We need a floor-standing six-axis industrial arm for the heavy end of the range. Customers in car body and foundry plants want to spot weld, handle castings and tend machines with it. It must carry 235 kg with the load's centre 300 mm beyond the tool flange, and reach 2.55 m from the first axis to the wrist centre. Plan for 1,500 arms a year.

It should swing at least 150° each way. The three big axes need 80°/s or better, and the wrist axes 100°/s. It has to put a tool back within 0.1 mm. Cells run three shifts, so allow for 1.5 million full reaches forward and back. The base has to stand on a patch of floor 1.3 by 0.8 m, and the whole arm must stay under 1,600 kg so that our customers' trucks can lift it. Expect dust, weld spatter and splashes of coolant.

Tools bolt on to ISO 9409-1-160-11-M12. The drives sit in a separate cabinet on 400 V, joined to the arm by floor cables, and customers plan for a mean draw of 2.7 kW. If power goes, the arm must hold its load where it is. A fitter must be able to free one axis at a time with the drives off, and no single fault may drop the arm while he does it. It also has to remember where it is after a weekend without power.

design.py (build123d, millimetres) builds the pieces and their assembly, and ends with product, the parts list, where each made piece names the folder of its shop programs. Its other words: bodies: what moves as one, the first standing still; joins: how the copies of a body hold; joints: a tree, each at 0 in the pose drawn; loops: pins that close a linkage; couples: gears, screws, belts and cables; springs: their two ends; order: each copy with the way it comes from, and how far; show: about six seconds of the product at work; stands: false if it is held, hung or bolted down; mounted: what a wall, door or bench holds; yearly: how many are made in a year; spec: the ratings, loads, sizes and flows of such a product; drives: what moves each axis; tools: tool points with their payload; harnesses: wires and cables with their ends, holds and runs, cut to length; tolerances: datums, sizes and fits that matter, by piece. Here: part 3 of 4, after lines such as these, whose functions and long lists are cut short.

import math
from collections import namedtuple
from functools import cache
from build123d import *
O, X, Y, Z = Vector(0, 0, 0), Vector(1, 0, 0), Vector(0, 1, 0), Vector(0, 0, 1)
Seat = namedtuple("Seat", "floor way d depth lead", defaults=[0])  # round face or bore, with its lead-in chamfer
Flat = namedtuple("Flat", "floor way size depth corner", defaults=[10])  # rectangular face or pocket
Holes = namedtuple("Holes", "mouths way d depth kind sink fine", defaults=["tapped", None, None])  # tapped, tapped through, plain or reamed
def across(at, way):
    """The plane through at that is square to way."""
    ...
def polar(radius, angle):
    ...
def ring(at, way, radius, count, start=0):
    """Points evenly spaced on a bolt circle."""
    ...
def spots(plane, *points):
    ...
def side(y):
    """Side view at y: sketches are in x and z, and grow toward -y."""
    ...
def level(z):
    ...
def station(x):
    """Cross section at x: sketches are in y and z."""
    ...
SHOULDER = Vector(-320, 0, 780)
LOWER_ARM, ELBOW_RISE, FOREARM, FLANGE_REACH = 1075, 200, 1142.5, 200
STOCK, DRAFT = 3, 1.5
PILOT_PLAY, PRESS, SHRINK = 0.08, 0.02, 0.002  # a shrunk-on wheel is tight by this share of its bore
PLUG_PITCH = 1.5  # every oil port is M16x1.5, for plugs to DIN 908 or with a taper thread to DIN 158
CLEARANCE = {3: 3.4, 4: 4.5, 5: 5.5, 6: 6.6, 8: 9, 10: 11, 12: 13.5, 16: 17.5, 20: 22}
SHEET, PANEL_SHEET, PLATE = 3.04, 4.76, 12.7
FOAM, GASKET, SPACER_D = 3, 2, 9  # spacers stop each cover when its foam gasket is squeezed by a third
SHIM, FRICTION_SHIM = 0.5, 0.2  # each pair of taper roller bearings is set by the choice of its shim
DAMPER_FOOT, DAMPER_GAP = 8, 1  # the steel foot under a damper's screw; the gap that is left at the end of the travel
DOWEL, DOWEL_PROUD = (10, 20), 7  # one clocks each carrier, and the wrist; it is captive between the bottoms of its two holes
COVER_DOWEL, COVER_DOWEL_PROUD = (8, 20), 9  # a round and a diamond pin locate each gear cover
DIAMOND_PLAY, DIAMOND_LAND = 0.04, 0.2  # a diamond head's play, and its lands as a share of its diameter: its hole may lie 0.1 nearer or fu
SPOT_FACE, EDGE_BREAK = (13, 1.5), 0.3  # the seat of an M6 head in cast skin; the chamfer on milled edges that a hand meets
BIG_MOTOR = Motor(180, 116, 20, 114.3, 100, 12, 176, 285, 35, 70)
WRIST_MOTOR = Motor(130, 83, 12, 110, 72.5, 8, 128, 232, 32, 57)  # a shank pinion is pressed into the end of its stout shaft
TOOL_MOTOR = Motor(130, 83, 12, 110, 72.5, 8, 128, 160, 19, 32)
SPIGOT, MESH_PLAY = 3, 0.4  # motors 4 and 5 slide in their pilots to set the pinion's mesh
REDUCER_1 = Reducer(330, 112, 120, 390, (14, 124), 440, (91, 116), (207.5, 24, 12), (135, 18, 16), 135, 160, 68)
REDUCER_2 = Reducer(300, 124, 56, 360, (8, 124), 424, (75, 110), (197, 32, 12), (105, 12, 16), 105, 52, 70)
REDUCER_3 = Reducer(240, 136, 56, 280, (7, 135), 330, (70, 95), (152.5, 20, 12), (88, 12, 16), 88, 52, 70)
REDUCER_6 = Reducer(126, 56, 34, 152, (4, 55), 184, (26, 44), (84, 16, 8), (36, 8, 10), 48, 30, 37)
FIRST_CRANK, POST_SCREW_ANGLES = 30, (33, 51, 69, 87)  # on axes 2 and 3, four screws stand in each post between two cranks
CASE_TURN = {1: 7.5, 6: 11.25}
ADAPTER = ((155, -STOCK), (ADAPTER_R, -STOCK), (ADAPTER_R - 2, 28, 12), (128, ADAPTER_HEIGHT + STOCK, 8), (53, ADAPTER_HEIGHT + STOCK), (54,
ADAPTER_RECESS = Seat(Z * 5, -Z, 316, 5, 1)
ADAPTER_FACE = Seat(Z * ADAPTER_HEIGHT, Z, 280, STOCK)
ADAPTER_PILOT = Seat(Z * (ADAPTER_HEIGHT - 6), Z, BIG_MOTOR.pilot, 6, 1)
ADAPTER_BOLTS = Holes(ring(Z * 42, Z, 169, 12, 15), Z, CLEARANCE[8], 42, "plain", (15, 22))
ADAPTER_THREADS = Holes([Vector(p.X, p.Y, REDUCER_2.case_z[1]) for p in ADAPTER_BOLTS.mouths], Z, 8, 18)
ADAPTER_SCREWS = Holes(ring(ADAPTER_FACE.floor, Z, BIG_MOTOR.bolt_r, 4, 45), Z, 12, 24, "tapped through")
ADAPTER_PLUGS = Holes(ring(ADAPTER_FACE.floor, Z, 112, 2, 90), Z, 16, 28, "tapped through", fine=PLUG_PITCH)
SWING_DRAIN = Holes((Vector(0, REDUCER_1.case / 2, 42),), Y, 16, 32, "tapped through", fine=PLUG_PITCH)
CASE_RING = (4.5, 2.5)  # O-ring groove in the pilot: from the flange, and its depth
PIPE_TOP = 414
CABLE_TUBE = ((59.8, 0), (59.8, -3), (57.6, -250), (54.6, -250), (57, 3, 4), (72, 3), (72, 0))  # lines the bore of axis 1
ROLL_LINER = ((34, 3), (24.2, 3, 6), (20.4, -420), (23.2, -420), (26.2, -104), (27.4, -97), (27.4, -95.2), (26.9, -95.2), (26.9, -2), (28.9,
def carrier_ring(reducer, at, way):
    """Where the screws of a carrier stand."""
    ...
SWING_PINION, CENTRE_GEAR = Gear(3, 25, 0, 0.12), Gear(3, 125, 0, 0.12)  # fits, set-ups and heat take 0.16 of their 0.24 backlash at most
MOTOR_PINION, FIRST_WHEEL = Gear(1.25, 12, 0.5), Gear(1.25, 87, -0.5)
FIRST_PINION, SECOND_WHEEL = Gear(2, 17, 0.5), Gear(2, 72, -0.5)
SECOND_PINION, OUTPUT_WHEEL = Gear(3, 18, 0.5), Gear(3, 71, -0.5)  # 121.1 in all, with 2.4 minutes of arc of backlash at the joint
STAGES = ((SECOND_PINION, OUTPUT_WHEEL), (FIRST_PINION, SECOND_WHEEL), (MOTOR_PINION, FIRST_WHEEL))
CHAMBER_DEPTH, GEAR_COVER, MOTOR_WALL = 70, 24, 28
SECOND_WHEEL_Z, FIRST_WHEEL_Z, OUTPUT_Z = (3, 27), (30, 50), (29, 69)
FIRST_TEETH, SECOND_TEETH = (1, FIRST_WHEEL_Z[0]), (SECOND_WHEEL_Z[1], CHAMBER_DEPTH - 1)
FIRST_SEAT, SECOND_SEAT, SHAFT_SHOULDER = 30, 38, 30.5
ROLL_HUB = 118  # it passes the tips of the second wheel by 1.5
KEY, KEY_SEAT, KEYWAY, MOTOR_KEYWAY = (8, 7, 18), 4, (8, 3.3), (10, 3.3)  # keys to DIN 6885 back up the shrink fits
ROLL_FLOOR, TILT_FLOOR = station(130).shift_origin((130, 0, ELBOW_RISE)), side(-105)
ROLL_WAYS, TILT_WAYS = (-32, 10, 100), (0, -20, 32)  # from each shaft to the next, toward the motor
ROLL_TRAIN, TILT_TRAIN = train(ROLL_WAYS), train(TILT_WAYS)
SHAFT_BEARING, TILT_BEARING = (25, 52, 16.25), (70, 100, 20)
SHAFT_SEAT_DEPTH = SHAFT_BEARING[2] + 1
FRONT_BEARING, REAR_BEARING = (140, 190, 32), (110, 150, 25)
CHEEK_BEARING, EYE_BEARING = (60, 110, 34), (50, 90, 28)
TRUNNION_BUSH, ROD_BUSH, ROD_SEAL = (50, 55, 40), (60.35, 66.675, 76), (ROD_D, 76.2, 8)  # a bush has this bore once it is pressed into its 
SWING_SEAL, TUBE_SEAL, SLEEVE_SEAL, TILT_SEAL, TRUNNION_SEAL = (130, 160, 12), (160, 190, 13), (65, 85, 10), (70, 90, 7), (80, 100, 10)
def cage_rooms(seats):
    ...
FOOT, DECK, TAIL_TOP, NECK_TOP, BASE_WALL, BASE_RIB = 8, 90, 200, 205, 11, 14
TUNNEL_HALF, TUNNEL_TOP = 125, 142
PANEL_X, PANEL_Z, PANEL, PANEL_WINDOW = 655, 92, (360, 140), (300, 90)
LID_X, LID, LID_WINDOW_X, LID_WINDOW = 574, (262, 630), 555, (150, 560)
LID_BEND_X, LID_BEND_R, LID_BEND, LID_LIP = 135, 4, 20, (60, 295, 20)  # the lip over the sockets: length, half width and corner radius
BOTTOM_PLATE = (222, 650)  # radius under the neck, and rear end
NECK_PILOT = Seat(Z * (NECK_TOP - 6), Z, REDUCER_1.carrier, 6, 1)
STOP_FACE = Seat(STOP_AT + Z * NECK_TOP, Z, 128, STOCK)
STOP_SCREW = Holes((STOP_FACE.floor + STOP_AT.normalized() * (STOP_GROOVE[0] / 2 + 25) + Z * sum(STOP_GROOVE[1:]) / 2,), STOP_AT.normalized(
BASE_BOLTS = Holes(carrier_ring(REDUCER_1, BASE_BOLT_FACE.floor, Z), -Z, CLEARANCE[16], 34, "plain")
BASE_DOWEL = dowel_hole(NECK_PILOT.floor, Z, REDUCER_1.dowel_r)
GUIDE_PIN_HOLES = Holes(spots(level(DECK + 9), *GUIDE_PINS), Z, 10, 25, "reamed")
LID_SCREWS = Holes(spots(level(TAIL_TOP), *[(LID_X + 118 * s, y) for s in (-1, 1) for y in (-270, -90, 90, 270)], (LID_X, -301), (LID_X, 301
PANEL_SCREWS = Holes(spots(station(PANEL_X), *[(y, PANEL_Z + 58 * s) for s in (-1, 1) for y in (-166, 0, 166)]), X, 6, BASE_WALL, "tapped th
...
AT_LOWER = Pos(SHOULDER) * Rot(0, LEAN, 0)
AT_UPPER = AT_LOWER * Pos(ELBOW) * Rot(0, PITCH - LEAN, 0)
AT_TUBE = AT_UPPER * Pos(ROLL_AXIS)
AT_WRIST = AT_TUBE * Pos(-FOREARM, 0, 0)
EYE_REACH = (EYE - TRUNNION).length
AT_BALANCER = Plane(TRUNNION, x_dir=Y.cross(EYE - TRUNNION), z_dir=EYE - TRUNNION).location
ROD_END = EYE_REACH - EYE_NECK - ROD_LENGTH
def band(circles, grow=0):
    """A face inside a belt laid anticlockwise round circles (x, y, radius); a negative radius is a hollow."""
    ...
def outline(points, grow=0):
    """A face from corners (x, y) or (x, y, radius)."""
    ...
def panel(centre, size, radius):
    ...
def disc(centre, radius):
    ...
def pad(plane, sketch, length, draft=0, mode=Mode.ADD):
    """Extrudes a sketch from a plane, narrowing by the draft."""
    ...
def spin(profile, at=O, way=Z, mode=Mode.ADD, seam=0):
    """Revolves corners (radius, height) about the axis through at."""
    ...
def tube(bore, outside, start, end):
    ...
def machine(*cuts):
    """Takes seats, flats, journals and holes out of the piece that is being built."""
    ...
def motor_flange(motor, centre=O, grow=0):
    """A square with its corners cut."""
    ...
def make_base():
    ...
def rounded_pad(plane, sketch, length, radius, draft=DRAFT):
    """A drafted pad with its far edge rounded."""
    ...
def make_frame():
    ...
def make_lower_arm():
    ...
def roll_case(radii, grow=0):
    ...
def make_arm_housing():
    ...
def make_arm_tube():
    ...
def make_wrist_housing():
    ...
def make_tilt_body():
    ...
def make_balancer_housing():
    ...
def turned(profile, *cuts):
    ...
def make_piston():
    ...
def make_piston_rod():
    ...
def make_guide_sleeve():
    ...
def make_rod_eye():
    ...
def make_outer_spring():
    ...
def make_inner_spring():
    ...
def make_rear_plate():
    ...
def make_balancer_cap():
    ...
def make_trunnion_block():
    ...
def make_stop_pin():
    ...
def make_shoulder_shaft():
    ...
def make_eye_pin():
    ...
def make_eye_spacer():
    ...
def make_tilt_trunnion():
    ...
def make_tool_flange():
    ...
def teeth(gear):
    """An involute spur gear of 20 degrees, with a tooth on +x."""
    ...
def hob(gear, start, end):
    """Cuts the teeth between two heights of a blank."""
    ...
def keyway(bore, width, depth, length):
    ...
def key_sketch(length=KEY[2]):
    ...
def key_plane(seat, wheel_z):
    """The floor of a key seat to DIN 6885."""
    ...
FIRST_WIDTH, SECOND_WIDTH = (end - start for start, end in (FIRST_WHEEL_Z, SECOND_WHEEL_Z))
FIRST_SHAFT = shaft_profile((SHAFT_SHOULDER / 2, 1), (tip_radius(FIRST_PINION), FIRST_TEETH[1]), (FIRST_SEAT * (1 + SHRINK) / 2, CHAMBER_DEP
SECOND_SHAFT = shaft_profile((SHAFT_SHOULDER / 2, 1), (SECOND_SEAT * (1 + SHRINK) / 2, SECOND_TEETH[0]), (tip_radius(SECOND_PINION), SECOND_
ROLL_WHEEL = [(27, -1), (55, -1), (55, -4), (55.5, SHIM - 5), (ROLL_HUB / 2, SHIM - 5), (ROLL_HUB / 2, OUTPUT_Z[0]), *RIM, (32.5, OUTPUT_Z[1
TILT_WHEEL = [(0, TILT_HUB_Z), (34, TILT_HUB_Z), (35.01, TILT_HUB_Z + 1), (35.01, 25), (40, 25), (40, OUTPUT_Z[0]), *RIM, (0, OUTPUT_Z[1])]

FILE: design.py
SWING_PINION_WIDTH, CENTRE_GEAR_Z = 30, (163, 188)


@cache
def make_first_shaft():
    with BuildPart() as shaft:
        spin(FIRST_SHAFT)
        hob(FIRST_PINION, *FIRST_TEETH)
        pad(key_plane(FIRST_SEAT, FIRST_WHEEL_Z), key_sketch(), KEY[1], mode=Mode.SUBTRACT)
    return shaft.part


@cache
def make_second_shaft():
    with BuildPart() as shaft:
        spin(SECOND_SHAFT)
        hob(SECOND_PINION, *SECOND_TEETH)
        pad(key_plane(SECOND_SEAT, SECOND_WHEEL_Z), key_sketch(), KEY[1], mode=Mode.SUBTRACT)
    return shaft.part


def keyed_wheel(gear, bore, width, key=KEYWAY):
    with BuildPart() as wheel:
        extrude(teeth(gear), width, dir=Z)
        spin([(0, 0), (bore / 2 + 0.8, 0), (bore / 2, 0.8), (bore / 2, width - 0.8), (bore / 2 + 0.8, width), (0, width)], mode=Mode.SUBTRACT)
        keyway(bore, *key, width)
    return wheel.part


@cache
def make_first_wheel():
    return keyed_wheel(FIRST_WHEEL, FIRST_SEAT, FIRST_WIDTH)


@cache
def make_second_wheel():
    return keyed_wheel(SECOND_WHEEL, SECOND_SEAT, SECOND_WIDTH)


def make_swing_pinion():
    return keyed_wheel(SWING_PINION, BIG_MOTOR.shaft, SWING_PINION_WIDTH, MOTOR_KEYWAY)


def output_wheel(profile, dish, *holes):
    with BuildPart() as wheel:
        spin([(min(r, 85), z) for r, z in profile])
        extrude(level(OUTPUT_Z[0]) * (teeth(OUTPUT_WHEEL) - disc(O, 80)), OUTPUT_Z[1] - OUTPUT_Z[0], dir=Z)
        machine(dish)
        machine(*holes)
    return wheel.part


def make_roll_wheel():
    return output_wheel(ROLL_WHEEL, ROLL_WHEEL_DISH, ROLL_WHEEL_BOLTS, ROLL_WHEEL_DOWEL)


def make_tilt_wheel():
    return output_wheel(TILT_WHEEL, TILT_WHEEL_DISH, TILT_WHEEL_BOLTS, TILT_WHEEL_DOWEL)


# ======== Cast covers: the joint face is z = 0

COVER_FACE = Flat(Vector(100, 0), -Z, (620, 390), STOCK)
SLEEVE_SEAL_SEAT = Seat(Z * (GEAR_COVER - 11), Z, SLEEVE_SEAL[1], 11, 1)
SLEEVE_PASSAGE = Seat(Z * -0.5, Z, SLEEVE_SEAL[0] + 6, GEAR_COVER - 10.5)


def gear_cover_skin(rim, relief, bosses):
    with BuildPart() as hollow:
        pad(level(-STOCK), relief, GEAR_COVER - 9 + STOCK, 5)
        for centre, radius in bosses:
            pad(level(GEAR_COVER - 8), disc(centre, radius), STOCK - GEAR_COVER, 5, Mode.SUBTRACT)
    with BuildPart() as skin:
        add(rounded_pad(level(-STOCK), rim, GEAR_COVER + STOCK, 6, 3))
        add(hollow.part, mode=Mode.SUBTRACT)
    return skin.part


def gear_cover_cuts(centres, screws, dowels, plugs):
    """Bearing seats and dowel holes from inside; screw holes and oil plugs from outside."""
    seats = [Seat(c + Z * (SHAFT_BEARING[2] + SHIM), -Z, SHAFT_BEARING[1] - 2 * PRESS, SHAFT_BEARING[2] + SHIM, 1) for c in centres[1:3]]
    top = level(GEAR_COVER)
    return *seats, Holes(dowels, -Z, 8, 10, "reamed"), Holes(spots(top, *screws), Z, CLEARANCE[8], GEAR_COVER, "plain", (SCALLOP_D, GEAR_COVER - COVER_GRIP)), Holes(spots(top, *plugs), Z, 16, GEAR_COVER, "tapped through", (32, 2), PLUG_PITCH)


@cache
def roll_cover_skin():
    return gear_cover_skin(roll_case(CASE_RADII), disc(O, 90), [(O, 56)])


@cache
def oval_cover_skin():
    return gear_cover_skin(band(OVAL), band([(0, 0, 104), (40, 0, 100)]), [(TILT_TRAIN[1], 46)])


ROLL_COVER_CUTS = (*gear_cover_cuts(ROLL_TRAIN, CASE_SCREW_SPOTS, CASE_DOWEL_SPOTS, CASE_PLUGS), SLEEVE_SEAL_SEAT, SLEEVE_PASSAGE, CAP_SCREWS)
CAP_CLAMP_SCREWS = Holes([ROLL_FLOOR.offset(CHAMBER_DEPTH).to_local_coords(p) for p in clamp_holes("cap").mouths], Z, 6, 12)
OVAL_COVER_CUTS = gear_cover_cuts(TILT_TRAIN, OVAL_SCREW_SPOTS, OVAL_DOWEL_SPOTS, OVAL_PLUGS)
CAP_HOLES = Holes([Vector(p.X, p.Y, 8) for p in CAP_SCREWS.mouths], Z, CLEARANCE[6], 8, "plain")
CABLE_COVER_HOLES = Holes(spots(level(CABLE_COVER_HEIGHT), *CHEEK_SCREW_SPOTS), Z, CLEARANCE[6], CABLE_COVER_HEIGHT, "plain", (12, CABLE_COVER_HEIGHT - 7))


def make_roll_cover():
    with BuildPart() as cover:
        add(roll_cover_skin())
        machine(COVER_FACE, *ROLL_COVER_CUTS, *cage_rooms(ROLL_COVER_CUTS[:2]), CAP_CLAMP_SCREWS)
    return cover.part


def make_oval_cover():
    with BuildPart() as cover:
        add(oval_cover_skin())
        machine(COVER_FACE, *OVAL_COVER_CUTS, *cage_rooms(OVAL_COVER_CUTS[:2]))
    return cover.part


def make_motor_adapter():
    with BuildPart() as adapter:
        spin(ADAPTER)
        machine(COVER_FACE, ADAPTER_FACE)
        machine(ADAPTER_RECESS, ADAPTER_PILOT, ADAPTER_BOLTS, ADAPTER_SCREWS, ADAPTER_PLUGS)
    return adapter.part


def cap_notch():
    """The harness's way in."""
    with BuildPart() as notch:
        half, height = CAP_NOTCH[0] / 2, CAP_NOTCH[1]
        sketch = outline([(-half - 2, -5), (half + 2, -5), (half - 1, height, 11), (1 - half, height, 11)])
        pad(Plane(O, x_dir=polar(1, CAP_ENTRY + 90), z_dir=polar(1, CAP_ENTRY)), sketch, 120)
        pad(level(-5), disc(O, CAP_R + 4), CAP_HEIGHT, 2, Mode.INTERSECT)
    return notch.part


@cache
def cable_cap_skin():
    with BuildPart() as skin:
        add(rounded_pad(level(-STOCK), disc(O, CAP_R), CAP_HEIGHT + STOCK, 18, 2))
        for mouth in CAP_HOLES.mouths:
            pad(level(-STOCK), band([(mouth.X * 0.8, mouth.Y * 0.8, 13), (mouth.X, mouth.Y, 9)]), mouth.Z + STOCK, 3)
        add(rounded_pad(level(-STOCK), disc(O, CAP_R - CAP_WALL), CAP_HEIGHT + STOCK - CAP_WALL, 13, 2), mode=Mode.SUBTRACT)
        add(cap_notch(), mode=Mode.SUBTRACT)
    return skin.part


def make_cable_cap():
    with BuildPart() as cap:
        add(cable_cap_skin())
        machine(COVER_FACE, CAP_HOLES)
    return cap.part


@cache
def cable_cover_skin():
    with BuildPart() as skin:
        pad(level(-STOCK), band(FAR_CHEEK), 9 + STOCK, 3)
        add(rounded_pad(level(0), band(FAR_CHEEK, -14.5), CABLE_COVER_HEIGHT, 18, 3))
        add(rounded_pad(level(-STOCK), band(FAR_CHEEK, -19), CABLE_COVER_HEIGHT + STOCK - 4.5, 14, 3), mode=Mode.SUBTRACT)
    return skin.part


def make_cable_cover():
    with BuildPart() as cover:
        add(cable_cover_skin())
        machine(COVER_FACE, CABLE_COVER_HOLES)
    return cover.part


# ======== Sheet, gaskets, boards and the cable tubes


def flat_piece(thickness, size, radius, holes, *windows):
    """A rectangle with round holes (x, y, diameter) and windows (centre, size, radius)."""
    with BuildPart() as piece:
        with BuildSketch():
            RectangleRounded(*size, radius)
            for x, y, d in holes:
                with Locations((x, y)):
                    Circle(d / 2, mode=Mode.SUBTRACT)
            for centre, window, corner in windows:
                with Locations(centre):
                    RectangleRounded(*window, corner, mode=Mode.SUBTRACT)
        extrude(amount=thickness)
    return piece.part


def screw_holes(plane, holes, d=CLEARANCE[6]):
    return [(*tuple(plane.to_local_coords(p))[:2], d) for p in holes.mouths]


LID_PLANE = Plane((LID_X, 0, TAIL_TOP))
PANEL_PLANE = across(Vector(PANEL_X, 0, PANEL_Z), X)
BOX_PLANE = Plane(BOX_FACE.floor, x_dir=-X, z_dir=Y)
LID_GASKET = (LID, 30, screw_holes(LID_PLANE, LID_SCREWS, SPACER_D), ((LID_WINDOW_X - LID_X, 0), LID_WINDOW, 20))
PANEL_GASKET = (PANEL, 10, screw_holes(PANEL_PLANE, PANEL_SCREWS, SPACER_D), ((0, 0), PANEL_WINDOW, 12))
BOX_GASKET = ((BOX[0] - 4, BOX[1] - 4), 20, screw_holes(BOX_PLANE, BOX_SCREWS, SPACER_D), ((0, 0), (BOX[0] - 2 * BOX_WALL - 4, BOX[1] - 2 * BOX_WALL), 12))
PLUNGERS = [tuple(BOX_PLANE.to_local_coords(p))[:2] for p in spots(BOARD_PLANE, *BUTTONS, ENABLE_BUTTON)]
GUARD_SCREWS = BOX_SCREWS._replace(mouths=BOX_SCREWS.mouths[1::3])
CORNER_SCREWS = BOX_SCREWS._replace(mouths=BOX_SCREWS.mouths[::3] + BOX_SCREWS.mouths[2::3])
GUARD_HOLES = Holes([Vector(x, y, SHEET) - GUARD_CENTRE for x, y, _ in screw_holes(BOX_PLANE, GUARD_SCREWS)], -Z, CLEARANCE[6], PLATE, "plain")
SOCKET_SCREWS = Holes(spots(level(PANEL_SHEET), *[(c[0] + x * s, y * t) for c, x, y in ((POWER_SOCKET[0], 65, 17.5), (SIGNAL_SOCKET[0], 15, 15)) for s in (-1, 1) for t in (-1, 1)]), Z, 4, PANEL_SHEET, "tapped through")


def lip_corners(root):
    length, half, radius = LID_LIP
    return [(root, -LID[1] / 2), (root + length, -half, radius), (root + length, half, radius), (root, LID[1] / 2)]


def lid_sheet(*rear):
    """The lid up to these rear corners."""
    with BuildPart() as sheet:
        pad(level(0), outline([*[(-LID[0] / 2, LID[1] / 2 * s, LID_GASKET[1]) for s in (1, -1)], *rear]), SHEET)
        for x, y, d in screw_holes(LID_PLANE, LID_SCREWS):
            pad(level(0), disc((x, y), d / 2), SHEET, mode=Mode.SUBTRACT)
    return sheet.part


def make_base_lid():
    bend = Axis((LID_BEND_X, 0, SHEET + LID_BEND_R), -Y)
    with BuildPart() as lid:
        add(lid_sheet(*lip_corners(LID_BEND_X)[::3]))
        revolve(lid.faces().sort_by(Axis.X)[-1], bend, LID_BEND)
        extrude(outline(lip_corners(LID_BEND_X)).rotate(bend, LID_BEND), SHEET, dir=Z.rotate(Axis.Y, -LID_BEND))
    return lid.part


def make_lid_gasket():
    return flat_piece(FOAM, *LID_GASKET)


def connector_plate_blank():
    return flat_piece(PANEL_SHEET, *PANEL_GASKET[:2], [*screw_holes(PANEL_PLANE, PANEL_SCREWS), (*SIGNAL_SOCKET[0], SIGNAL_SOCKET[1])], (*POWER_SOCKET, 4))


def make_connector_plate():
    with BuildPart() as plate:
        add(connector_plate_blank())
        machine(SOCKET_SCREWS)
    return plate.part


def make_connector_gasket():
    return flat_piece(FOAM, *PANEL_GASKET)


def make_board_cover():
    return flat_piece(SHEET, *BOX_GASKET[:2], [*screw_holes(BOX_PLANE, BOX_SCREWS), *[(x, y, 12) for x, y in PLUNGERS]])


def button_guard_blank():
    """Each brake release button lies at the bottom of a well that only a fingertip enters"""
    return flat_piece(PLATE, GUARD, 8, [(x - GUARD_CENTRE.X, y - GUARD_CENTRE.Y, GUARD_WELL) for x, y in PLUNGERS])


def make_button_guard():
    with BuildPart() as guard:
        add(button_guard_blank())
        machine(GUARD_HOLES)
    return guard.part


def make_board_gasket():
    return flat_piece(FOAM, *BOX_GASKET)


def make_bottom_plate():
    with BuildPart() as plate:
        with BuildSketch():
            Circle(BOTTOM_PLATE[0])
            RectangleRounded(BOTTOM_PLATE[1], 2 * TUNNEL_HALF + 4, 10, align=(Align.MIN, Align.CENTER))
            with Locations(*[(p.X, p.Y) for p in BOTTOM_SCREWS.mouths]):
                Circle(CLEARANCE[6] / 2, mode=Mode.SUBTRACT)
        extrude(amount=SHEET)
    return plate.part


def make_measurement_board():
    return flat_piece(BOARD_THICK, BOARD, BOARD_R, [(x, y, 3.2) for x, y in BOARD_HOLES])


def make_brake_board():
    return flat_piece(BOARD_THICK, BOARD, BOARD_R, [(x, y, 3.2) for x, y in BOARD_HOLES])


def make_cable_tube():
    with BuildPart() as liner:
        spin(CABLE_TUBE)
    return liner.part


def make_roll_liner():
    with BuildPart() as liner:
        spin(ROLL_LINER)
    return liner.part

# ======== Bought parts


@cache
def screw(d, length, button=False):
    """ISO 4762, or ISO 7380 with a button head."""
    head, socket = {3: (5.5, 2.5), 4: (7, 3), 6: (10, 5), 8: (13, 6), 10: (16, 8), 12: (18, 10), 16: (24, 14)}[d]
    crown = [(0.875 * d, 0), (0.875 * d, 0.08 * d), (0.75 * d, 0.28 * d), (0.42 * d, 0.55 * d)] if button else [(head / 2, 0), (head / 2, 0.9 * d), (head / 2 - 0.09 * d, d)]
    with BuildPart() as part:
        spin([(0, -length), (d / 2 - 0.5, -length), (d / 2, 0.5 - length), (d / 2, 0), *crown, (0, crown[-1][1])])
        with BuildSketch(level(crown[-1][1])):
            RegularPolygon((socket - button) / 2, 6, major_radius=False)
        extrude(amount=-0.55 * crown[-1][1], mode=Mode.SUBTRACT)
    return part.part


@cache
def set_screw(d, length):
    """ISO 4026, or a plug with a socket."""
    with BuildPart() as part:
        spin([(0, -length), (d / 2 - 1, -length), (d / 2, 1 - length), (d / 2, 0), (0, 0)])
        with BuildSketch():
            RegularPolygon(d / 4, 6, major_radius=False)
        extrude(amount=-5, mode=Mode.SUBTRACT)
    return part.part


@cache
def dowel(d, length):
    return turned([(0, 0), (0.4 * d, 0), (d / 2, d / 10), (d / 2, length - d / 10), (0.4 * d, length), (0, length)])


@cache
def diamond_pin(d, length, proud):
    """A round shank that is tight in its H7 hole, and a head that is relieved along x, so that it locates along y only."""
    r, neck, land = (d - DIAMOND_PLAY) / 2, length - proud - 0.5, DIAMOND_LAND * d / 2
    shank, shoulder = (d + PRESS) / 2, math.sqrt(r**2 - land**2)
    with BuildPart() as pin:
        spin([(0, 0), (0.4 * d, 0), (shank, d / 10), (shank, neck), (r, neck), (r, length - d / 10), (0.4 * d, length), (0, length)])
        for s in (-1, 1):
            pad(level(neck), outline([(x * s, y) for x, y in ((0.35 * d, 0), (land, shoulder), (land, d), (d, d), (d, -d), (land, -d), (land, -shoulder))]), length, mode=Mode.SUBTRACT)
    return pin.part


@cache
def key():
    with BuildPart() as part:
        pad(level(0), key_sketch(KEY[2] - 0.2), KEY[1])
    return part.part


@cache
def bush(size):
    return turned(tube(*size[:2], 0, size[2]))


def wrapped_bush(size):
    return bush((size[0], size[1] + 3 * PRESS, size[2]))


def bore_circlip(size):
    with BuildPart() as circlip:
        add(bush(size))
        pad(level(0), panel((size[1] / 2, 0), (30, 24), 0), size[2], mode=Mode.SUBTRACT)
        machine(Holes([polar(size[0] / 2 + 2.5, 22 * s) for s in (-1, 1)], -Z, 3.5, size[2], "plain"))
    return circlip.part


def friction_shim():
    return turned(tube(0, 68, 0, FRICTION_SHIM), Holes(HUB_RING, -Z, 13, 1, "plain"))


@cache
def bearing_ring(size, outer):
    """Rollers and cage are one with the inner ring"""
    bore, outside, width = size
    face, race = (bore + 0.66 * (outside - bore)) / 2 + 0.05 * outer, (bore + 0.8 * (outside - bore)) / 2 + 0.05 * outer
    seat, edge = (outside / 2, -0.6) if outer else (bore / 2, 0.6)
    return turned([(seat, 0.6), (seat + edge, 0), (face, 0), (face, width / 5), (race, width / 2), (face, 0.8 * width), (face, width), (seat + edge, width), (seat, width - 0.6)])


@cache
def cup_or_cone(size, cup):
    """The cup's back is at z = 0, and the cone lifts out toward +z. Rollers and cage are one with the cone"""
    bore, outside, width = size
    small, large = ((bore + share * (outside - bore)) / 2 + 0.05 * cup for share in (0.66, 0.8))
    seat, edge = (outside / 2, -0.6) if cup else (bore / 2, 0.6)
    return turned([(seat, 0.6), (seat + edge, 0), (small, 0), (small, width / 4), (large, 0.75 * width), (large, width), (seat + edge, width), (seat, width - 0.6)])


@cache
def lip_seal(size):
    r, big, width = size[0] / 2, size[1] / 2 + PRESS, size[2]
    return turned([(big, 0), (big, width), (r + 1, width), (r, 2.5), (r, 1.5), (r + 2.5, 1.5), (r + 3, width - 2), (big - 2, width - 2), (big - 2, 0)])


@cache
def o_ring(bore):
    with BuildPart() as part:
        Torus(bore / 2 + 1.5, 1.5)
    return part.part


def motor_ring(motor):
    return round(motor.pilot) + 6


def case_ring(reducer):
    return reducer.case - 2 * CASE_RING[1]


def sockets(motor):
    """Mouth and way out of the power and of the signal socket: on the side of the large motors, on the back of the small ones."""
    if motor is BIG_MOTOR:
        return [(Vector(motor.body / 2 + 22, -26, z), -Y) for z in (-150, -205)]
    return [(Vector(-30, y, -motor.length - 15), X) for y in (-17, 17)]


@cache
def stator(motor):
    r, end = motor.body / 2, -motor.length
    inside = [(0, end + 4), (r - 14, end + 4), (r - 14, end + 66), (motor.shaft / 2 + 0.06, end + 66), (motor.shaft / 2 + 0.06, end + 76), (0.58 * r, end + 76), (0.58 * r, -22), (motor.shaft / 2 + 0.06, -22)]
    with BuildPart() as part:
        extrude(motor_flange(motor), -motor.flange)
        spin([(0, SPIGOT), (motor.pilot / 2 - 0.04, SPIGOT), (motor.pilot / 2 - 0.04, -1), (r, -1), (r, end + 34), (r - 5, end + 30), (r - 6, end, 8), (0, end)])
        spin([*inside, (motor.shaft / 2 + 0.06, 10), (0, 10)], mode=Mode.SUBTRACT)
        spin(tube(motor.pilot + 5, motor.pilot + 13, -2.3, 1), mode=Mode.SUBTRACT)
        power, length, stem = (27, 38, X) if motor is BIG_MOTOR else (21, 24, -Z)
        for (mouth, way), d in zip(sockets(motor), (power, 21)):
            pad(across(mouth, way), disc(O, d / 2), -length)
            pad(across(mouth - way * (length - 13), stem), disc(O, d / 2 - 1), -30 if stem is X else -17)
        machine(Holes(ring(O, Z, motor.bolt_r, 4, 45), Z, CLEARANCE[motor.screw], motor.flange, "plain"))
    return part.part


@cache
def rotor(motor):
    core, shaft, end = 0.29 * motor.body - 1, (motor.shaft + 2 * PRESS) / 2, -motor.length
    with BuildPart() as part:
        spin([(0, end + 8), (shaft, end + 8), (shaft, end + 76.1), (core, end + 76.1), (core, -22.1), (shaft, -22.1), (shaft, motor.shaft_length), (0, motor.shaft_length)])
        if motor is WRIST_MOTOR:
            extrude(level(motor.shaft_length) * teeth(MOTOR_PINION), FIRST_WIDTH + 2, dir=Z)
        else:
            pad(level(motor.shaft_length - 1), panel((shaft, 0), (5, motor_key(motor)), 0), -0.6 * motor.shaft_length)
    return part.part


def motor_key(motor):
    return 10 if motor is BIG_MOTOR else 6


@cache
def brake(motor):
    return turned(tube(motor.shaft + 1, motor.body - 28, 34 - motor.length, 66 - motor.length))


@cache
def resolver(motor):
    return turned(tube(motor.shaft + 1, motor.shaft + 36, 4 - motor.length, 28 - motor.length))


@cache
def reducer_case(reducer):
    (front, back), (start, end), run = reducer.case_z, reducer.flange_z, reducer.carrier / 2 - 6
    with BuildPart() as case:
        spin(tube(2 * run, reducer.case - PILOT_PLAY, front, back))
        spin(tube(2 * run, reducer.flange, start, end))
        spin(tube(0, 2 * run + 10, 0.3 * reducer.carrier_length, 0.7 * reducer.carrier_length), mode=Mode.SUBTRACT)  # pin ring
        if reducer is REDUCER_1:
            machine(SWING_DRAIN)
        if reducer is REDUCER_2:  # pilot for the motor adapter
            spin(tube(2 * run, ADAPTER_RECESS.d - PILOT_PLAY, back, back + ADAPTER_RECESS.depth - 1))
            machine(ADAPTER_THREADS)
        else:
            spin(tube(case_ring(reducer), reducer.case + 1, end + CASE_RING[0] - 2, end + CASE_RING[0] + 2), mode=Mode.SUBTRACT)
        machine(Holes(ring(Z * start, Z, *reducer.case_bolts[:2]), -Z, CLEARANCE[reducer.case_bolts[2]], end - start, "plain"))
    return case.part


def carrier_holes(reducer):
    d, length = reducer.carrier_bolts[2], reducer.carrier_length
    if reducer is REDUCER_2:
        return Holes(carrier_ring(reducer, Z * length, Z), Z, CLEARANCE[d], length, "plain", (26, length - HUB_GRIP))
    return Holes(carrier_ring(reducer, O, Z), -Z, d, 1.8 * d + 1)


@cache
def reducer_carrier(reducer):
    """Output flange, the two cycloidal discs and the three crank gears as one"""
    r, run, length = (reducer.carrier - PILOT_PLAY) / 2, reducer.carrier / 2 - 6.08, reducer.carrier_length
    with BuildPart() as carrier:
        spin([(reducer.bore / 2, 0), (r - 1, 0), (r, 1), (r, reducer.case_z[0] - 0.5), (run, reducer.case_z[0] - 0.5), (run, length), (reducer.bore / 2, length)])
        spin(tube(reducer.bore + 24, reducer.carrier, 0.48 * length, 0.52 * length), mode=Mode.SUBTRACT)
        for start in (0.3, 0.52):
            spin(tube(2 * run - 4, 2 * run + 9, start * length + 0.1, (start + 0.18) * length - 0.1))
        for crank in ring(Z * length, Z, (reducer.sun + reducer.planet + 1) / 2, 3, FIRST_CRANK):
            spin([(0, 0), (reducer.planet / 5, 0), (reducer.planet / 5, 4), (reducer.planet / 2, 4), (reducer.planet / 2, 4 + reducer.planet / 5), (0, 4 + reducer.planet / 5)], crank)
        if reducer is REDUCER_1:  # centre pipe
            pipe, top = SWING_SEAL[0] / 2, PIPE_TOP - NECK_PILOT.floor.Z
            spin([(reducer.bore / 2, length), (pipe, length), (pipe, top - 4), (pipe - 1.5, top), (reducer.bore / 2, top)])
            spin(tube(reducer.bore, SWING_SEAL[0] + 14, CENTRE_GEAR_Z[1] + 0.1, CENTRE_GEAR_Z[1] + 4))  # retaining ring
        else:
            spin(tube(0, reducer.bore + 2, 6, 9))  # sealing cap
        machine(carrier_holes(reducer), Holes(ring(O, Z, reducer.dowel_r, 1, FIRST_CRANK), -Z, DOWEL[0], DOWEL_PROUD, "reamed"))
    return carrier.part


@cache
def input_gear(reducer, motor):
    """On the motor's shaft."""
    with BuildPart() as gear:
        spin(tube(motor.shaft, reducer.sun, 0.3 * motor.shaft_length, motor.shaft_length))
        keyway(motor.shaft, motor_key(motor), 2.8, motor.shaft_length)
    return gear.part


def centre_gear():
    with BuildPart() as gear:
        extrude(level(CENTRE_GEAR_Z[0]) * teeth(CENTRE_GEAR), CENTRE_GEAR_Z[1] - CENTRE_GEAR_Z[0], dir=Z)
        spin(tube(0, REDUCER_1.sun, REDUCER_1.carrier_length + 0.1, 170))
        spin(tube(180, 335, 175, 190), mode=Mode.SUBTRACT)
        spin(tube(0, SWING_SEAL[0] + 0.12, 0, 200), mode=Mode.SUBTRACT)
    return gear.part


@cache
def cable_clamp(bore, tapped, rise):
    """Foot and hinged saddle as one"""
    half, top = bore / 2 + 4, rise + bore + 4
    with BuildPart() as clamp:
        pad(level(0), panel(O, (bore + 35, CLAMP_WIDTH), 4), CLAMP_EAR)
        pad(side(CLAMP_WIDTH / 2), outline([(-half, 0), (half, 0), (half, top, half - 1), (-half, top, half - 1)]), CLAMP_WIDTH)
        pad(side(CLAMP_WIDTH), disc((0, bore / 2 + rise), bore / 2), 2 * CLAMP_WIDTH, mode=Mode.SUBTRACT)
        machine(clamp_ears(bore, tapped))
    return clamp.part


def clamp_ears(bore, tapped=True):
    return Holes([X * (bore / 2 + 11) * s for s in (-1, 1)], -Z, 6 if tapped else CLEARANCE[6], CLAMP_EAR, "tapped through" if tapped else "plain")


def grommet(window):
    """Slit from its bore to its rim, so that it goes round the laid cables"""
    seat, bore, wall = window[2] / 2, window[3] / 2, FRAME_FAR - CHANNEL[1]
    half = [(bore, 4), (seat - 6, 4), (seat - 6, wall / 2 + 3), (seat + 1, wall / 2 + 3), (seat + 3, wall / 2), (seat, wall / 2)]
    return turned(half + [(r, -z) for r, z in half[::-1]])


@cache
def oil_plug():
    with BuildPart() as plug:
        spin([(0, -12), (8, -12), (8, 0), (11, 0), (11, 3), (0, 3)])
        with BuildSketch(level(3)):
            RegularPolygon(4, 6, major_radius=False)
        extrude(amount=-7, mode=Mode.SUBTRACT)
    return plug.part


@cache
def damper(d, height, thread):
    return turned([(0, -1.25 * thread), (thread / 2, -1.25 * thread), (thread / 2, 0), (d / 2, 0), (d / 2, height, 3), (0, height)])


@cache
def block_damper(size):
    """Polyurethane on a steel foot, held by one sunk screw."""
    with BuildPart() as block:
        add(rounded_pad(level(0), panel(O, size[:2], 4), size[2], 3, 0))
        machine(Holes((Z * size[2],), Z, CLEARANCE[8], size[2], "plain", (14, size[2] - DAMPER_FOOT)))
    return block.part


def grease_nipple():
    return turned([(0, -6), (3, -6), (3, 0), (4, 0), (4, 3), (2.2, 4), (3.2, 7), (2, 9), (0, 9)])


@cache
def board_post(length):
    with BuildPart() as post:
        with BuildSketch():
            RegularPolygon(2.75, 6, major_radius=False)
        extrude(amount=length)
        spin(tube(0, 3, -6, 0))
        spin(tube(0, 3, length - 8, length), mode=Mode.SUBTRACT)
    return post.part


def battery():
    with BuildPart() as pack:
        add(flat_piece(2, (74, 30), 4, [(32 * s, 0, CLEARANCE[3]) for s in (-1, 1)]))
        pad(station(-26), panel((0, 9), (30, 16), 7), 52)
    return pack.part


def plunger():
    return turned([(0, -14), (4, -14), (4, -2), (7, -2), (7, 0), (6, 0), (6, SHEET), (8, SHEET), (7, SHEET + 5, 2), (0, SHEET + 5)])


def power_socket():
    with BuildPart() as socket:
        add(flat_piece(4, (142, 54), 5, [(p.X - POWER_SOCKET[0][0], p.Y, CLEARANCE[4]) for p in SOCKET_SCREWS.mouths[:4]]))
        pad(level(-SOCKET_DEPTH), panel(O, (POWER_SOCKET[1][0] - 1, POWER_SOCKET[1][1] - 1), 4), 51)
        pad(level(12), panel(O, (100, 36), 3), 20, mode=Mode.SUBTRACT)
    return socket.part


def signal_socket():
    with BuildPart() as socket:
        add(flat_piece(4, (40, 40), 4, [(p.X - SIGNAL_SOCKET[0][0], p.Y, CLEARANCE[4]) for p in SOCKET_SCREWS.mouths[4:]]))
        spin([(0, -SOCKET_DEPTH), (12.5, -SOCKET_DEPTH), (12.5, 22), (10, 22), (10, 8), (0, 8)])
    return socket.part


# ======== Places


def at(point, way):
    return across(point, way).location


def heads(link, holes, grip=0):
    """Where screws bear, a grip above their holes."""
    return [link * at(mouth + holes.way * grip, holes.way) for mouth in holes.mouths]


def feet(link, holes):
    """Where screws bear that enter through holes from the far end."""
    return [link * at(mouth - holes.way * holes.depth, -holes.way) for mouth in holes.mouths]


def pin_pair(link, holes):
    """The places of a cover's round and diamond pin, with x along the line between them."""
    first, second = holes.mouths
    return [link * Plane(mouth + holes.way * (COVER_DOWEL_PROUD - COVER_DOWEL[1]), x_dir=second - first, z_dir=holes.way).location for mouth in holes.mouths]


def in_seat(link, seat, lift=0):
    return link * at(seat.floor + seat.way * lift, seat.way)


def meshed(floor, centres, ways):
    """Output, second shaft, first shaft and rotor, each turned so that its teeth lie in the gaps of the one before."""
    turns = [0]
    for (pinion, wheel), way in zip(STAGES, ways):
        turns.append(way + 180 - (180 - (way - turns[-1]) * wheel.teeth) / pinion.teeth)
    return [floor * Pos(centre) * Rot(0, 0, turn % 360) for centre, turn in zip(centres, turns)]


HERE = Location()
AT_ROLL, AT_TILT = AT_UPPER * ROLL_FLOOR.location, AT_WRIST * TILT_FLOOR.location
TRAINS = (meshed(AT_ROLL, ROLL_TRAIN, ROLL_WAYS), meshed(AT_TILT, TILT_TRAIN, TILT_WAYS))
AT_ROLL_COVER, AT_OVAL_COVER = (floor * Pos(Z * CHAMBER_DEPTH) for floor in (AT_ROLL, AT_TILT))
AT_CABLE_COVER = AT_WRIST * at(Y * FAR_FACE, Y)
AT_REDUCER = {1: Pos(NECK_PILOT.floor), 2: AT_LOWER * at(HUB_PILOT.floor, Y), 3: AT_LOWER * at(ELBOW_PILOT.floor, Y), 6: AT_WRIST * at(X * OUTPUT_6_X, X)}
AT_CASE = {1: AT_REDUCER[1] * Rot(0, 0, CASE_TURN[1]), 2: at(SHOULDER + HUB_PILOT.floor, Y), 3: AT_UPPER * at(Y * ELBOW_PILOT.floor.Y, Y), 6: AT_REDUCER[6] * Rot(0, 0, CASE_TURN[6])}
AT_ADAPTER = AT_CASE[2] * Pos(Z * REDUCER_2.case_z[1])
AT_MOTOR = {
    1: Plane(MOTOR_1_AT, x_dir=Y, z_dir=-Z).location,
    2: Plane((AT_ADAPTER * Pos(ADAPTER_FACE.floor)).position, x_dir=X, z_dir=-Y).location,
    3: AT_UPPER * Plane(MOTOR_3_PAD.floor, x_dir=-Z, z_dir=-Y).location,
    4: AT_UPPER * Plane(MOTOR_4_PAD.floor, x_dir=Z, z_dir=X).location,
    5: AT_WRIST * Plane(MOTOR_5_PAD.floor, x_dir=X.rotate(Axis.Y, -MOTOR_5_TURN), z_dir=-Y).location,
    6: AT_WRIST * Plane(MOTOR_6_PAD.floor, x_dir=Y, z_dir=-X).location,
}
MOTORS = {1: BIG_MOTOR, 2: BIG_MOTOR, 3: BIG_MOTOR, 4: WRIST_MOTOR, 5: WRIST_MOTOR, 6: TOOL_MOTOR}
AT_ROTOR_1 = Plane(MOTOR_1_AT, x_dir=polar(1, MOTOR_1_ANGLE + 180 - (180 - MOTOR_1_ANGLE * CENTRE_GEAR.teeth) / SWING_PINION.teeth), z_dir=-Z).location
AT_FLANGE = AT_WRIST * at(X * -FLANGE_REACH, -X)
AT_TRUNNION = in_seat(AT_WRIST, TILT_PILOTS[1])
AT_BLOCKS = [at(TRUNNION + Y * BLOCK_Y * s, Y * s) for s in (-1, 1)]
AT_PISTON, AT_EYE = AT_BALANCER * Pos(Z * ROD_END), AT_BALANCER * Pos(Z * EYE_REACH)
AT_SLEEVE, AT_REAR_PLATE = AT_BALANCER * Pos(Z * BALANCER_FRONT), AT_BALANCER * Pos(Z * (BALANCER_REAR - PLATE))
AT_EYE_PIN = AT_LOWER * at(*spots(side(WEBS[1]), CRANK), -Y)
AT_PANEL = PANEL_PLANE.offset(GASKET).location
AT_BOX_COVER = BOX_PLANE.offset(GASKET).location
AT_BOARDS = [BOARD_PLANE.offset(POST_BOSS + z).location for z in (POSTS[0], sum(POSTS) + BOARD_THICK)]
AT_SHAFT_BEARINGS = [shaft * seat for gears in TRAINS for shaft in gears[1:3] for seat in (Pos(Z * -SHAFT_SEAT_DEPTH), at(Z * (CHAMBER_DEPTH + SHAFT_BEARING[2]), -Z))]
# A pilot centres each of these joints, so the dowel's diamond head is turned to give way along the radius
DOWELLED = (
    ("Base", HERE, BASE_DOWEL, FIRST_CRANK), *[("Lower arm", AT_LOWER, hole, FIRST_CRANK) for hole in ARM_DOWELS],
    ("Wrist housing", AT_WRIST, WRIST_DOWEL, WRIST_DOWEL_ANGLE), ("Tool flange", AT_FLANGE, FLANGE_DOWEL, FIRST_CRANK),
)
AT_COVER_PINS = (pin_pair(AT_UPPER, CASE_DOWELS), pin_pair(AT_WRIST, OVAL_DOWELS))
AT_GROMMETS = [at(*spots(side((CHANNEL[1] + FRAME_FAR) / 2), window[:2]), Y) for window in CABLE_WINDOWS]
CLAMP_LINKS = {"arm foot": AT_LOWER, "arm head": AT_LOWER, "hose": AT_UPPER, "housing": AT_UPPER, "cap": AT_UPPER, "tube": AT_TUBE, "wrist": AT_WRIST}


def motor_screws(*axes):
    return [AT_MOTOR[n] * at(p, -Z) * screw(MOTORS[n].screw, 40 if n < 4 else 25) for n in axes for p in ring(Z * -MOTORS[n].flange, Z, MOTORS[n].bolt_r, 4, 45)]


def placed_ring(n, reducer):
    return AT_CASE[n] * Pos(Z * (reducer.flange_z[1] + CASE_RING[0])) * o_ring(case_ring(reducer))


def placed_clamp(name):
    return CLAMP_LINKS.get(name, HERE) * clamp_plane(CLAMPS[name]).location * cable_clamp(CLAMPS[name].bore, CLAMPS[name].wall > 0, CLAMPS[name].rise)


def clamp_screws(*names):
    return [place for name in names for place in heads(CLAMP_LINKS.get(name, HERE), clamp_holes(name), -SPOT_FACE[1] if CLAMPS[name].wall else CLAMP_EAR)]


TOP_CLAMPS = [name for name, clamp in CLAMPS.items() if not clamp.wall]

if __name__ == "__main__":
    assembly = Compound(children=[
        HERE * make_base(),  # Base-1
        *[p * dowel(10, 70) for p in heads(HERE, GUIDE_PIN_HOLES, -20)],  # Guide pin
        Pos(STOP_FACE.floor) * make_stop_pin(),  # Stop pin-1
        *[p * set_screw(8, 25) for p in heads(HERE, STOP_SCREW)],  # Stop pin screw
        in_seat(HERE, EARTH_FACE) * screw(6, 8),  # Earth screw-1
        LID_PLANE.location * make_lid_gasket(),  # Lid gasket-1
        *[p * bush((6.4, SPACER_D, GASKET)) for holes in (LID_SCREWS, PANEL_SCREWS, BOX_SCREWS) for p in heads(HERE, holes)],  # Gasket spacer
        LID_PLANE.offset(GASKET).location * make_base_lid(),  # Base lid-1
        *[p * screw(6, 16, True) for p in heads(HERE, LID_SCREWS, GASKET + SHEET)],  # Lid screw
        PANEL_PLANE.location * make_connector_gasket(),  # Connector gasket-1
        AT_PANEL * make_connector_plate(),  # Connector plate-1
        *[p * screw(6, 16, True) for p in heads(HERE, PANEL_SCREWS, GASKET + PANEL_SHEET)],  # Connector plate screw
        AT_PANEL * Pos(*POWER_SOCKET[0], PANEL_SHEET) * power_socket(),  # Power socket-1
        AT_PANEL * Pos(*SIGNAL_SOCKET[0], PANEL_SHEET) * signal_socket(),  # Signal socket-1
        *[p * screw(4, 10) for p in heads(AT_PANEL, SOCKET_SCREWS, 4)],  # Socket screw
        Pos(Z * (FOOT - SHEET)) * make_bottom_plate(),  # Bottom plate-1
        *[p * screw(6, 16, True) for p in heads(HERE, BOTTOM_SCREWS, SHEET)],  # Bottom plate screw
        AT_REDUCER[1] * reducer_carrier(REDUCER_1),  # Swing reducer carrier-1
        AT_CASE[1] * reducer_case(REDUCER_1),  # Swing reducer case-1
        placed_ring(1, REDUCER_1),  # Swing case O-ring-1
        AT_REDUCER[1] * centre_gear(),  # Swing reducer centre gear-1
        *[p * screw(16, 60) for p in heads(HERE, BASE_BOLTS)],  # Swing carrier screw
        *[p * screw(12, 50) for p in heads(HERE, FRAME_BOLTS, 25)],  # Swing case screw
        Pos(SWING_SEAL_SEAT.floor - Z * SWING_SEAL[2]) * lip_seal(SWING_SEAL),  # Swing seal-1
        *[p * Rot(0, 0, angle) * diamond_pin(*DOWEL, DOWEL_PROUD) for _, link, hole, angle in DOWELLED for p in heads(link, hole, DOWEL_PROUD - DOWEL[1])],  # Joint dowel
        Pos(Z * PIPE_TOP) * make_cable_tube(),  # Cable tube-1
        HERE * make_frame(),  # Frame-1
        AT_ROTOR_1 * Pos(Z * (BIG_MOTOR.shaft_length - SWING_PINION_WIDTH)) * make_swing_pinion(),  # Swing pinion-1
        *[AT_MOTOR[n] * stator(BIG_MOTOR) for n in (1, 2, 3)],  # Main motor stator
        *[p * rotor(BIG_MOTOR) for p in (AT_ROTOR_1, AT_MOTOR[2], AT_MOTOR[3])],  # Main motor rotor
        *[AT_MOTOR[n] * brake(BIG_MOTOR) for n in (1, 2, 3)],  # Main motor brake
        *[AT_MOTOR[n] * resolver(BIG_MOTOR) for n in (1, 2, 3)],  # Main motor resolver
        *[AT_MOTOR[n] * Pos(Z * -1.15) * o_ring(motor_ring(BIG_MOTOR)) for n in (1, 2, 3)],  # Main motor O-ring
        *motor_screws(1, 2, 3),  # Main motor screw
        AT_CASE[2] * reducer_case(REDUCER_2),  # Shoulder reducer case-1
        AT_REDUCER[2] * reducer_carrier(REDUCER_2),  # Shoulder reducer carrier-1
        AT_MOTOR[2] * input_gear(REDUCER_2, BIG_MOTOR),  # Shoulder reducer input gear-1
        *[p * screw(12, 60) for p in heads(HERE, RING_BOLTS, 35)],  # Shoulder case screw
        *[p * screw(16, 60) for p in heads(AT_LOWER, HUB_BOLTS, HUB_GRIP)],  # Shoulder carrier screw
        AT_ADAPTER * make_motor_adapter(),  # Motor adapter-1
        *[p * screw(8, 35) for p in heads(AT_ADAPTER, ADAPTER_BOLTS, -ADAPTER_BOLTS.sink[1])],  # Adapter screw
        *[p * block_damper(SHOULDER_STOP.damper) for hole in DAMPER_2_HOLES for p in heads(HERE, hole)],  # Shoulder damper
        *[p * block_damper(ELBOW_STOP.damper) for hole in DAMPER_3_HOLES for p in heads(AT_UPPER, hole)],  # Elbow damper
        *[p * screw(8, 20) for link, holes in ((HERE, DAMPER_2_HOLES), (AT_UPPER, DAMPER_3_HOLES)) for hole in holes for p in heads(link, hole, DAMPER_FOOT)],  # Damper screw
        AT_LOWER * make_lower_arm(),  # Lower arm-1
        in_seat(AT_LOWER, CHEEK_SEAT) * bearing_ring(CHEEK_BEARING, True),  # Cheek bearing outer ring-1
        in_seat(AT_LOWER, CHEEK_SEAT) * bearing_ring(CHEEK_BEARING, False),  # Cheek bearing inner ring-1
        in_seat(Pos(SHOULDER), CHEEK_SEAT) * make_shoulder_shaft(),  # Shoulder shaft-1
        in_seat(HERE, KEEPER_FACE) * bush((13.5, 44, 4)),  # Keeper washer-1
        in_seat(HERE, KEEPER_FACE, 4) * screw(12, 20),  # Keeper screw-1
        AT_BALANCER * make_balancer_housing(),  # Balancer housing-1
        AT_SLEEVE * make_guide_sleeve(),  # Guide sleeve-1
        AT_SLEEVE * Pos(Z * (7 - ROD_BUSH[2])) * wrapped_bush(ROD_BUSH),  # Rod bush-1
        AT_SLEEVE * Pos(Z * 7) * lip_seal(ROD_SEAL),  # Rod seal-1
        *[p * screw(10, 30) for p in heads(AT_SLEEVE, SLEEVE_BOLTS)],  # Sleeve screw
        AT_PISTON * make_piston(),  # Piston-1
        AT_PISTON * make_piston_rod(),  # Piston rod-1
        *[p * screw(12, 45) for p in heads(AT_PISTON, PISTON_BOLTS)],  # Piston screw
        AT_PISTON * Pos(Z * OUTER_SPRING.seat) * make_outer_spring(),  # Outer spring-1
        AT_PISTON * Pos(Z * INNER_SPRING.seat) * make_inner_spring(),  # Inner spring-1
        AT_REAR_PLATE * make_rear_plate(),  # Rear plate-1
        *[p * screw(12, 30) for p in heads(AT_BALANCER, REAR_PLATE_SCREWS, PLATE)],  # Rear plate screw
        AT_REAR_PLATE * at(O, -Z) * make_balancer_cap(),  # Balancer cap-1
        *[AT_REAR_PLATE * at(p - Z * CAP_SHEET, -Z) * screw(6, 10) for p in CAP_SCREW_SPOTS],  # Balancer cap screw
        AT_EYE * make_rod_eye(),  # Rod eye-1
        in_seat(AT_EYE, EYE_SEAT) * bearing_ring(EYE_BEARING, True),  # Eye bearing outer ring-1
        in_seat(AT_EYE, EYE_SEAT) * bearing_ring(EYE_BEARING, False),  # Eye bearing inner ring-1
        in_seat(AT_EYE, EYE_SEAT, EYE_BEARING[2]) * bore_circlip(EYE_CIRCLIP),  # Eye circlip-1
        in_seat(AT_LOWER, PIN_BOSS_FACE) * make_eye_spacer(),  # Eye spacer-1
        AT_EYE_PIN * make_eye_pin(),  # Eye pin-1
        *[p * bush((9, 28, 3)) for p in heads(AT_LOWER, PIN_KEEPER_SCREW)],  # Eye pin washer
        *[p * screw(8, 20) for p in heads(AT_LOWER, PIN_KEEPER_SCREW, 3)],  # Eye pin screw
        *[p * make_trunnion_block() for p in AT_BLOCKS],  # Trunnion block
        *[p * Pos(Z * 2) * wrapped_bush(TRUNNION_BUSH) for p in AT_BLOCKS],  # Trunnion bush
        *[p * Pos(Z * BLOCK_WIDTH) * grease_nipple() for p in AT_BLOCKS],  # Grease nipple
        *[p * screw(16, 60) for p in heads(HERE, BLOCK_SCREWS, BLOCK_LUG)],  # Block screw
        AT_REDUCER[3] * reducer_carrier(REDUCER_3),  # Elbow reducer carrier-1
        AT_CASE[3] * reducer_case(REDUCER_3),  # Elbow reducer case-1
        placed_ring(3, REDUCER_3),  # Elbow case O-ring-1
        AT_MOTOR[3] * input_gear(REDUCER_3, BIG_MOTOR),  # Elbow reducer input gear-1

        *[p * screw(16, 60) for p in feet(AT_LOWER, ELBOW_BOLTS)],  # Elbow carrier screw
        *[p * screw(12, 50) for p in heads(AT_UPPER, ELBOW_CASE_BOLTS, 25)],  # Elbow case screw
        AT_UPPER * make_arm_housing(),  # Arm housing-1
        AT_TUBE * make_arm_tube(),  # Arm tube-1
        in_seat(AT_UPPER, NOSE_BORE) * bearing_ring(FRONT_BEARING, True),  # Front bearing outer ring-1
        in_seat(AT_UPPER, NOSE_BORE) * bearing_ring(FRONT_BEARING, False),  # Front bearing inner ring-1
        in_seat(AT_UPPER, NOSE_BORE, 35) * lip_seal(TUBE_SEAL),  # Tube seal-1
        in_seat(AT_UPPER, REAR_BORE) * bearing_ring(REAR_BEARING, True),  # Rear bearing outer ring-1
        in_seat(AT_UPPER, REAR_BORE) * bearing_ring(REAR_BEARING, False),  # Rear bearing inner ring-1
        in_seat(AT_UPPER, REAR_BORE, REAR_BEARING[2]) * bush((110.2, ROLL_HUB, SHIM)),  # Tube shim-1
        AT_ROLL * make_roll_wheel(),  # Roll wheel-1
        *[p * screw(10, 55) for p in heads(AT_ROLL, ROLL_WHEEL_BOLTS, -ROLL_WHEEL_BOLTS.sink[1])],  # Roll wheel screw
        AT_ROLL * Pos(Z * ROLL_WHEEL[-2][1]) * make_roll_liner(),  # Roll liner-1
        in_seat(AT_WRIST, TILT_PILOTS[0]) * friction_shim(),  # Friction shim-1
        AT_TILT * make_tilt_wheel(),  # Tilt wheel-1
        *[p * screw(12, 60) for p in heads(AT_TILT, TILT_WHEEL_BOLTS, -TILT_WHEEL_BOLTS.sink[1])],  # Tilt wheel screw
        *[p * dowel(10, 28) for p in heads(AT_TUBE, TUBE_END_DOWEL, -14) + heads(AT_WRIST, TILT_HUB_DOWEL, -13)],  # Wheel dowel
        *[gears[1] * make_second_shaft() for gears in TRAINS],  # Second shaft
        *[gears[1] * Pos(Z * SECOND_WHEEL_Z[0]) * make_second_wheel() for gears in TRAINS],  # Second wheel
        *[gears[2] * make_first_shaft() for gears in TRAINS],  # First shaft
        *[gears[2] * Pos(Z * FIRST_WHEEL_Z[0]) * make_first_wheel() for gears in TRAINS],  # First wheel
        *[gears[k] * key_plane(*seat).location * key() for gears in TRAINS for k, seat in ((1, (SECOND_SEAT, SECOND_WHEEL_Z)), (2, (FIRST_SEAT, FIRST_WHEEL_Z)))],  # Key
        *[p * cup_or_cone(SHAFT_BEARING, True) for p in AT_SHAFT_BEARINGS],  # Shaft bearing outer ring
        *[p * cup_or_cone(SHAFT_BEARING, False) for p in AT_SHAFT_BEARINGS],  # Shaft bearing inner ring
        *[p * Pos(Z * -SHIM) * bush((45, 51.8, SHIM)) for p in AT_SHAFT_BEARINGS[1::2]],  # Shaft shim
        *[AT_MOTOR[n] * stator(WRIST_MOTOR) for n in (4, 5)],  # Wrist motor stator
        *[gears[3] * Pos(Z * -MOTOR_WALL) * rotor(WRIST_MOTOR) for gears in TRAINS],  # Wrist motor rotor
        *[AT_MOTOR[n] * brake(WRIST_MOTOR) for n in (4, 5)],  # Wrist motor brake
        *[AT_MOTOR[n] * resolver(WRIST_MOTOR) for n in (4, 5)],  # Wrist motor resolver
        *[AT_MOTOR[n] * Pos(Z * -1.15) * o_ring(motor_ring(WRIST_MOTOR)) for n in (4, 5, 6)],  # Wrist motor O-ring
        *motor_screws(4, 5, 6),  # Wrist motor screw
        AT_ROLL_COVER * make_roll_cover(),  # Roll cover-1
        in_seat(AT_ROLL_COVER, SLEEVE_SEAL_SEAT) * lip_seal(SLEEVE_SEAL),  # Sleeve seal-1
        AT_OVAL_COVER * make_oval_cover(),  # Oval cover-1
        *[p * screw(8, 25) for p in heads(AT_UPPER, CASE_SCREWS, COVER_GRIP) + heads(AT_WRIST, OVAL_SCREWS, COVER_GRIP)],  # Gear cover screw
        *[p * dowel(*COVER_DOWEL) for p, _ in AT_COVER_PINS],  # Cover dowel
        *[p * diamond_pin(*COVER_DOWEL, COVER_DOWEL_PROUD) for _, p in AT_COVER_PINS],  # Cover diamond pin
        *[p * oil_plug() for p in heads(AT_ROLL_COVER, ROLL_COVER_CUTS[4], -2) + heads(AT_OVAL_COVER, OVAL_COVER_CUTS[4], -2) + heads(AT_ADAPTER, ADAPTER_PLUGS) + heads(AT_WRIST, TILT_PLUG, -TILT_PLUG.sink[1])],  # Oil plug
        *[p * set_screw(16, 12) for link, holes in ((HERE, [DECK_PLUGS]), (AT_CASE[1], [SWING_DRAIN]), (AT_UPPER, ELBOW_PLUGS), (AT_WRIST, [TILT_DRAIN])) for hole in holes for p in heads(link, hole, -1)],  # Taper plug
        AT_ROLL_COVER * Pos(Z * GEAR_COVER) * make_cable_cap(),  # Cable cap-1
        *[p * screw(6, 16) for p in heads(AT_ROLL_COVER, CAP_SCREWS, 8)],  # Cable cap screw
        AT_WRIST * make_wrist_housing(),  # Wrist housing-1
        *[p * screw(12, 40) for p in heads(AT_WRIST, WRIST_BOLTS, 20)],  # Wrist screw
        *[in_seat(AT_WRIST, seat) * bearing_ring(TILT_BEARING, True) for seat in TILT_SEATS],  # Tilt bearing outer ring
        *[in_seat(AT_WRIST, seat) * bearing_ring(TILT_BEARING, False) for seat in TILT_SEATS],  # Tilt bearing inner ring
        *[in_seat(AT_WRIST, seat, TILT_SEAL[2]) * at(O, -Z) * lip_seal(TILT_SEAL) for seat in TILT_SEAL_SEATS],  # Tilt seal
        in_seat(AT_WRIST, TILT_SEATS[1], TILT_BEARING[2]) * bush((70.2, 80, SHIM)),  # Tilt shim-1
        in_seat(AT_WRIST, TILT_SEATS[1], TILT_BEARING[2] + 2) * lip_seal(TRUNNION_SEAL),  # Trunnion seal-1
        AT_TRUNNION * make_tilt_trunnion(),  # Tilt trunnion-1
        *[p * screw(6, 30) for p in heads(AT_TRUNNION, TRUNNION_BOLTS, -TRUNNION_BOLTS.sink[1])],  # Trunnion screw
        AT_TRUNNION * Pos(Z * GROMMET_FLOOR) * bush(TRUNNION_GROMMET),  # Trunnion grommet-1
        AT_CABLE_COVER * make_cable_cover(),  # Cable cover-1
        *[p * screw(6, 20) for p in heads(AT_WRIST, CHEEK_SCREWS, 7)],  # Cable cover screw
        *[p * damper(*WRIST_DAMPER) for hole in DAMPER_5_HOLES for p in heads(AT_WRIST, hole)],  # Wrist damper
        AT_WRIST * make_tilt_body(),  # Tilt body-1
        AT_MOTOR[6] * stator(TOOL_MOTOR),  # Flange motor stator-1
        AT_MOTOR[6] * rotor(TOOL_MOTOR),  # Flange motor rotor-1
        AT_MOTOR[6] * brake(TOOL_MOTOR),  # Flange motor brake-1
        AT_MOTOR[6] * resolver(TOOL_MOTOR),  # Flange motor resolver-1
        AT_CASE[6] * reducer_case(REDUCER_6),  # Flange reducer case-1
        placed_ring(6, REDUCER_6),  # Flange case O-ring-1
        AT_REDUCER[6] * reducer_carrier(REDUCER_6),  # Flange reducer carrier-1
        AT_MOTOR[6] * input_gear(REDUCER_6, TOOL_MOTOR),  # Flange reducer input gear-1
        *[p * screw(8, 35) for p in heads(AT_WRIST, TILT_CASE_BOLTS, 18)],  # Flange case screw
        AT_FLANGE * make_tool_flange(),  # Tool flange-1
        *[p * screw(10, 25) for p in heads(AT_FLANGE, TOOL_FLANGE_BOLTS, -TOOL_FLANGE_BOLTS.sink[1])],  # Tool flange screw
        *[p * board_post(POSTS[0]) for p in heads(HERE, POST_HOLES)],  # Lower post
        AT_BOARDS[0] * make_measurement_board(),  # Measurement board-1
        *[p * board_post(POSTS[1]) for p in heads(HERE, POST_HOLES, POSTS[0] + BOARD_THICK)],  # Upper post
        AT_BOARDS[1] * make_brake_board(),  # Brake board-1
        *[p * screw(3, 8) for p in heads(HERE, POST_HOLES, sum(POSTS) + 2 * BOARD_THICK)],  # Board screw
        BOARD_PLANE.location * Pos(BATTERY_AT) * battery(),  # Battery-1
        *[p * screw(3, 8) for p in heads(HERE, BATTERY_HOLES, 2)],  # Battery screw
        BOX_PLANE.location * make_board_gasket(),  # Board gasket-1
        AT_BOX_COVER * make_board_cover(),  # Board cover-1
        *[AT_BOX_COVER * Pos(p) * plunger() for p in PLUNGERS],  # Button cap
        AT_BOX_COVER * Pos(GUARD_CENTRE) * make_button_guard(),  # Button guard-1
        *[p * screw(6, 25) for p in heads(HERE, GUARD_SCREWS, GASKET + SHEET + PLATE)],  # Guard screw
        *[p * screw(6, 16, True) for p in heads(HERE, CORNER_SCREWS, GASKET + SHEET)],  # Board cover screw
        AT_GROMMETS[0] * grommet(CABLE_WINDOWS[0]),  # Motors grommet-1
        AT_GROMMETS[1] * grommet(CABLE_WINDOWS[1]),  # Grommet-1
        placed_clamp("base"),  # Base clamp-1
        placed_clamp("swing"),  # Swing clamp-1
        placed_clamp("box"),  # Box clamp-1
        placed_clamp("arm foot"),  # Arm foot clamp-1
        placed_clamp("arm head"),  # Arm head clamp-1
        placed_clamp("hose"),  # Hose clamp-1
        placed_clamp("housing"),  # Housing clamp-1
        placed_clamp("cap"),  # Cap clamp-1
        placed_clamp("tube"),  # Tube clamp-1
        placed_clamp("wrist"),  # Wrist clamp-1
        *[p * screw(6, 16) for p in clamp_screws(*TOP_CLAMPS)],  # Clamp screw
        *[p * screw(6, 25, True) for p in clamp_screws("arm foot", "arm head")],  # Arm clamp screw
        *[p * screw(6, 35, True) for p in clamp_screws("tube")],  # Tube clamp screw
    ])


# ======== The product


def copies(name, first, last=None):
    return [f"{name}-{k}" for k in (range(1, first + 1) if last is None else range(first, last + 1))]


def one(*names):
    return [f"{name}-1" for name in names]


def point(link, local=O):
    return [round(v, 3) for v in (link * Pos(local)).position]


def direction(link, local):
    return [round(v, 6) for v in (link * Pos(local)).position - link.position]
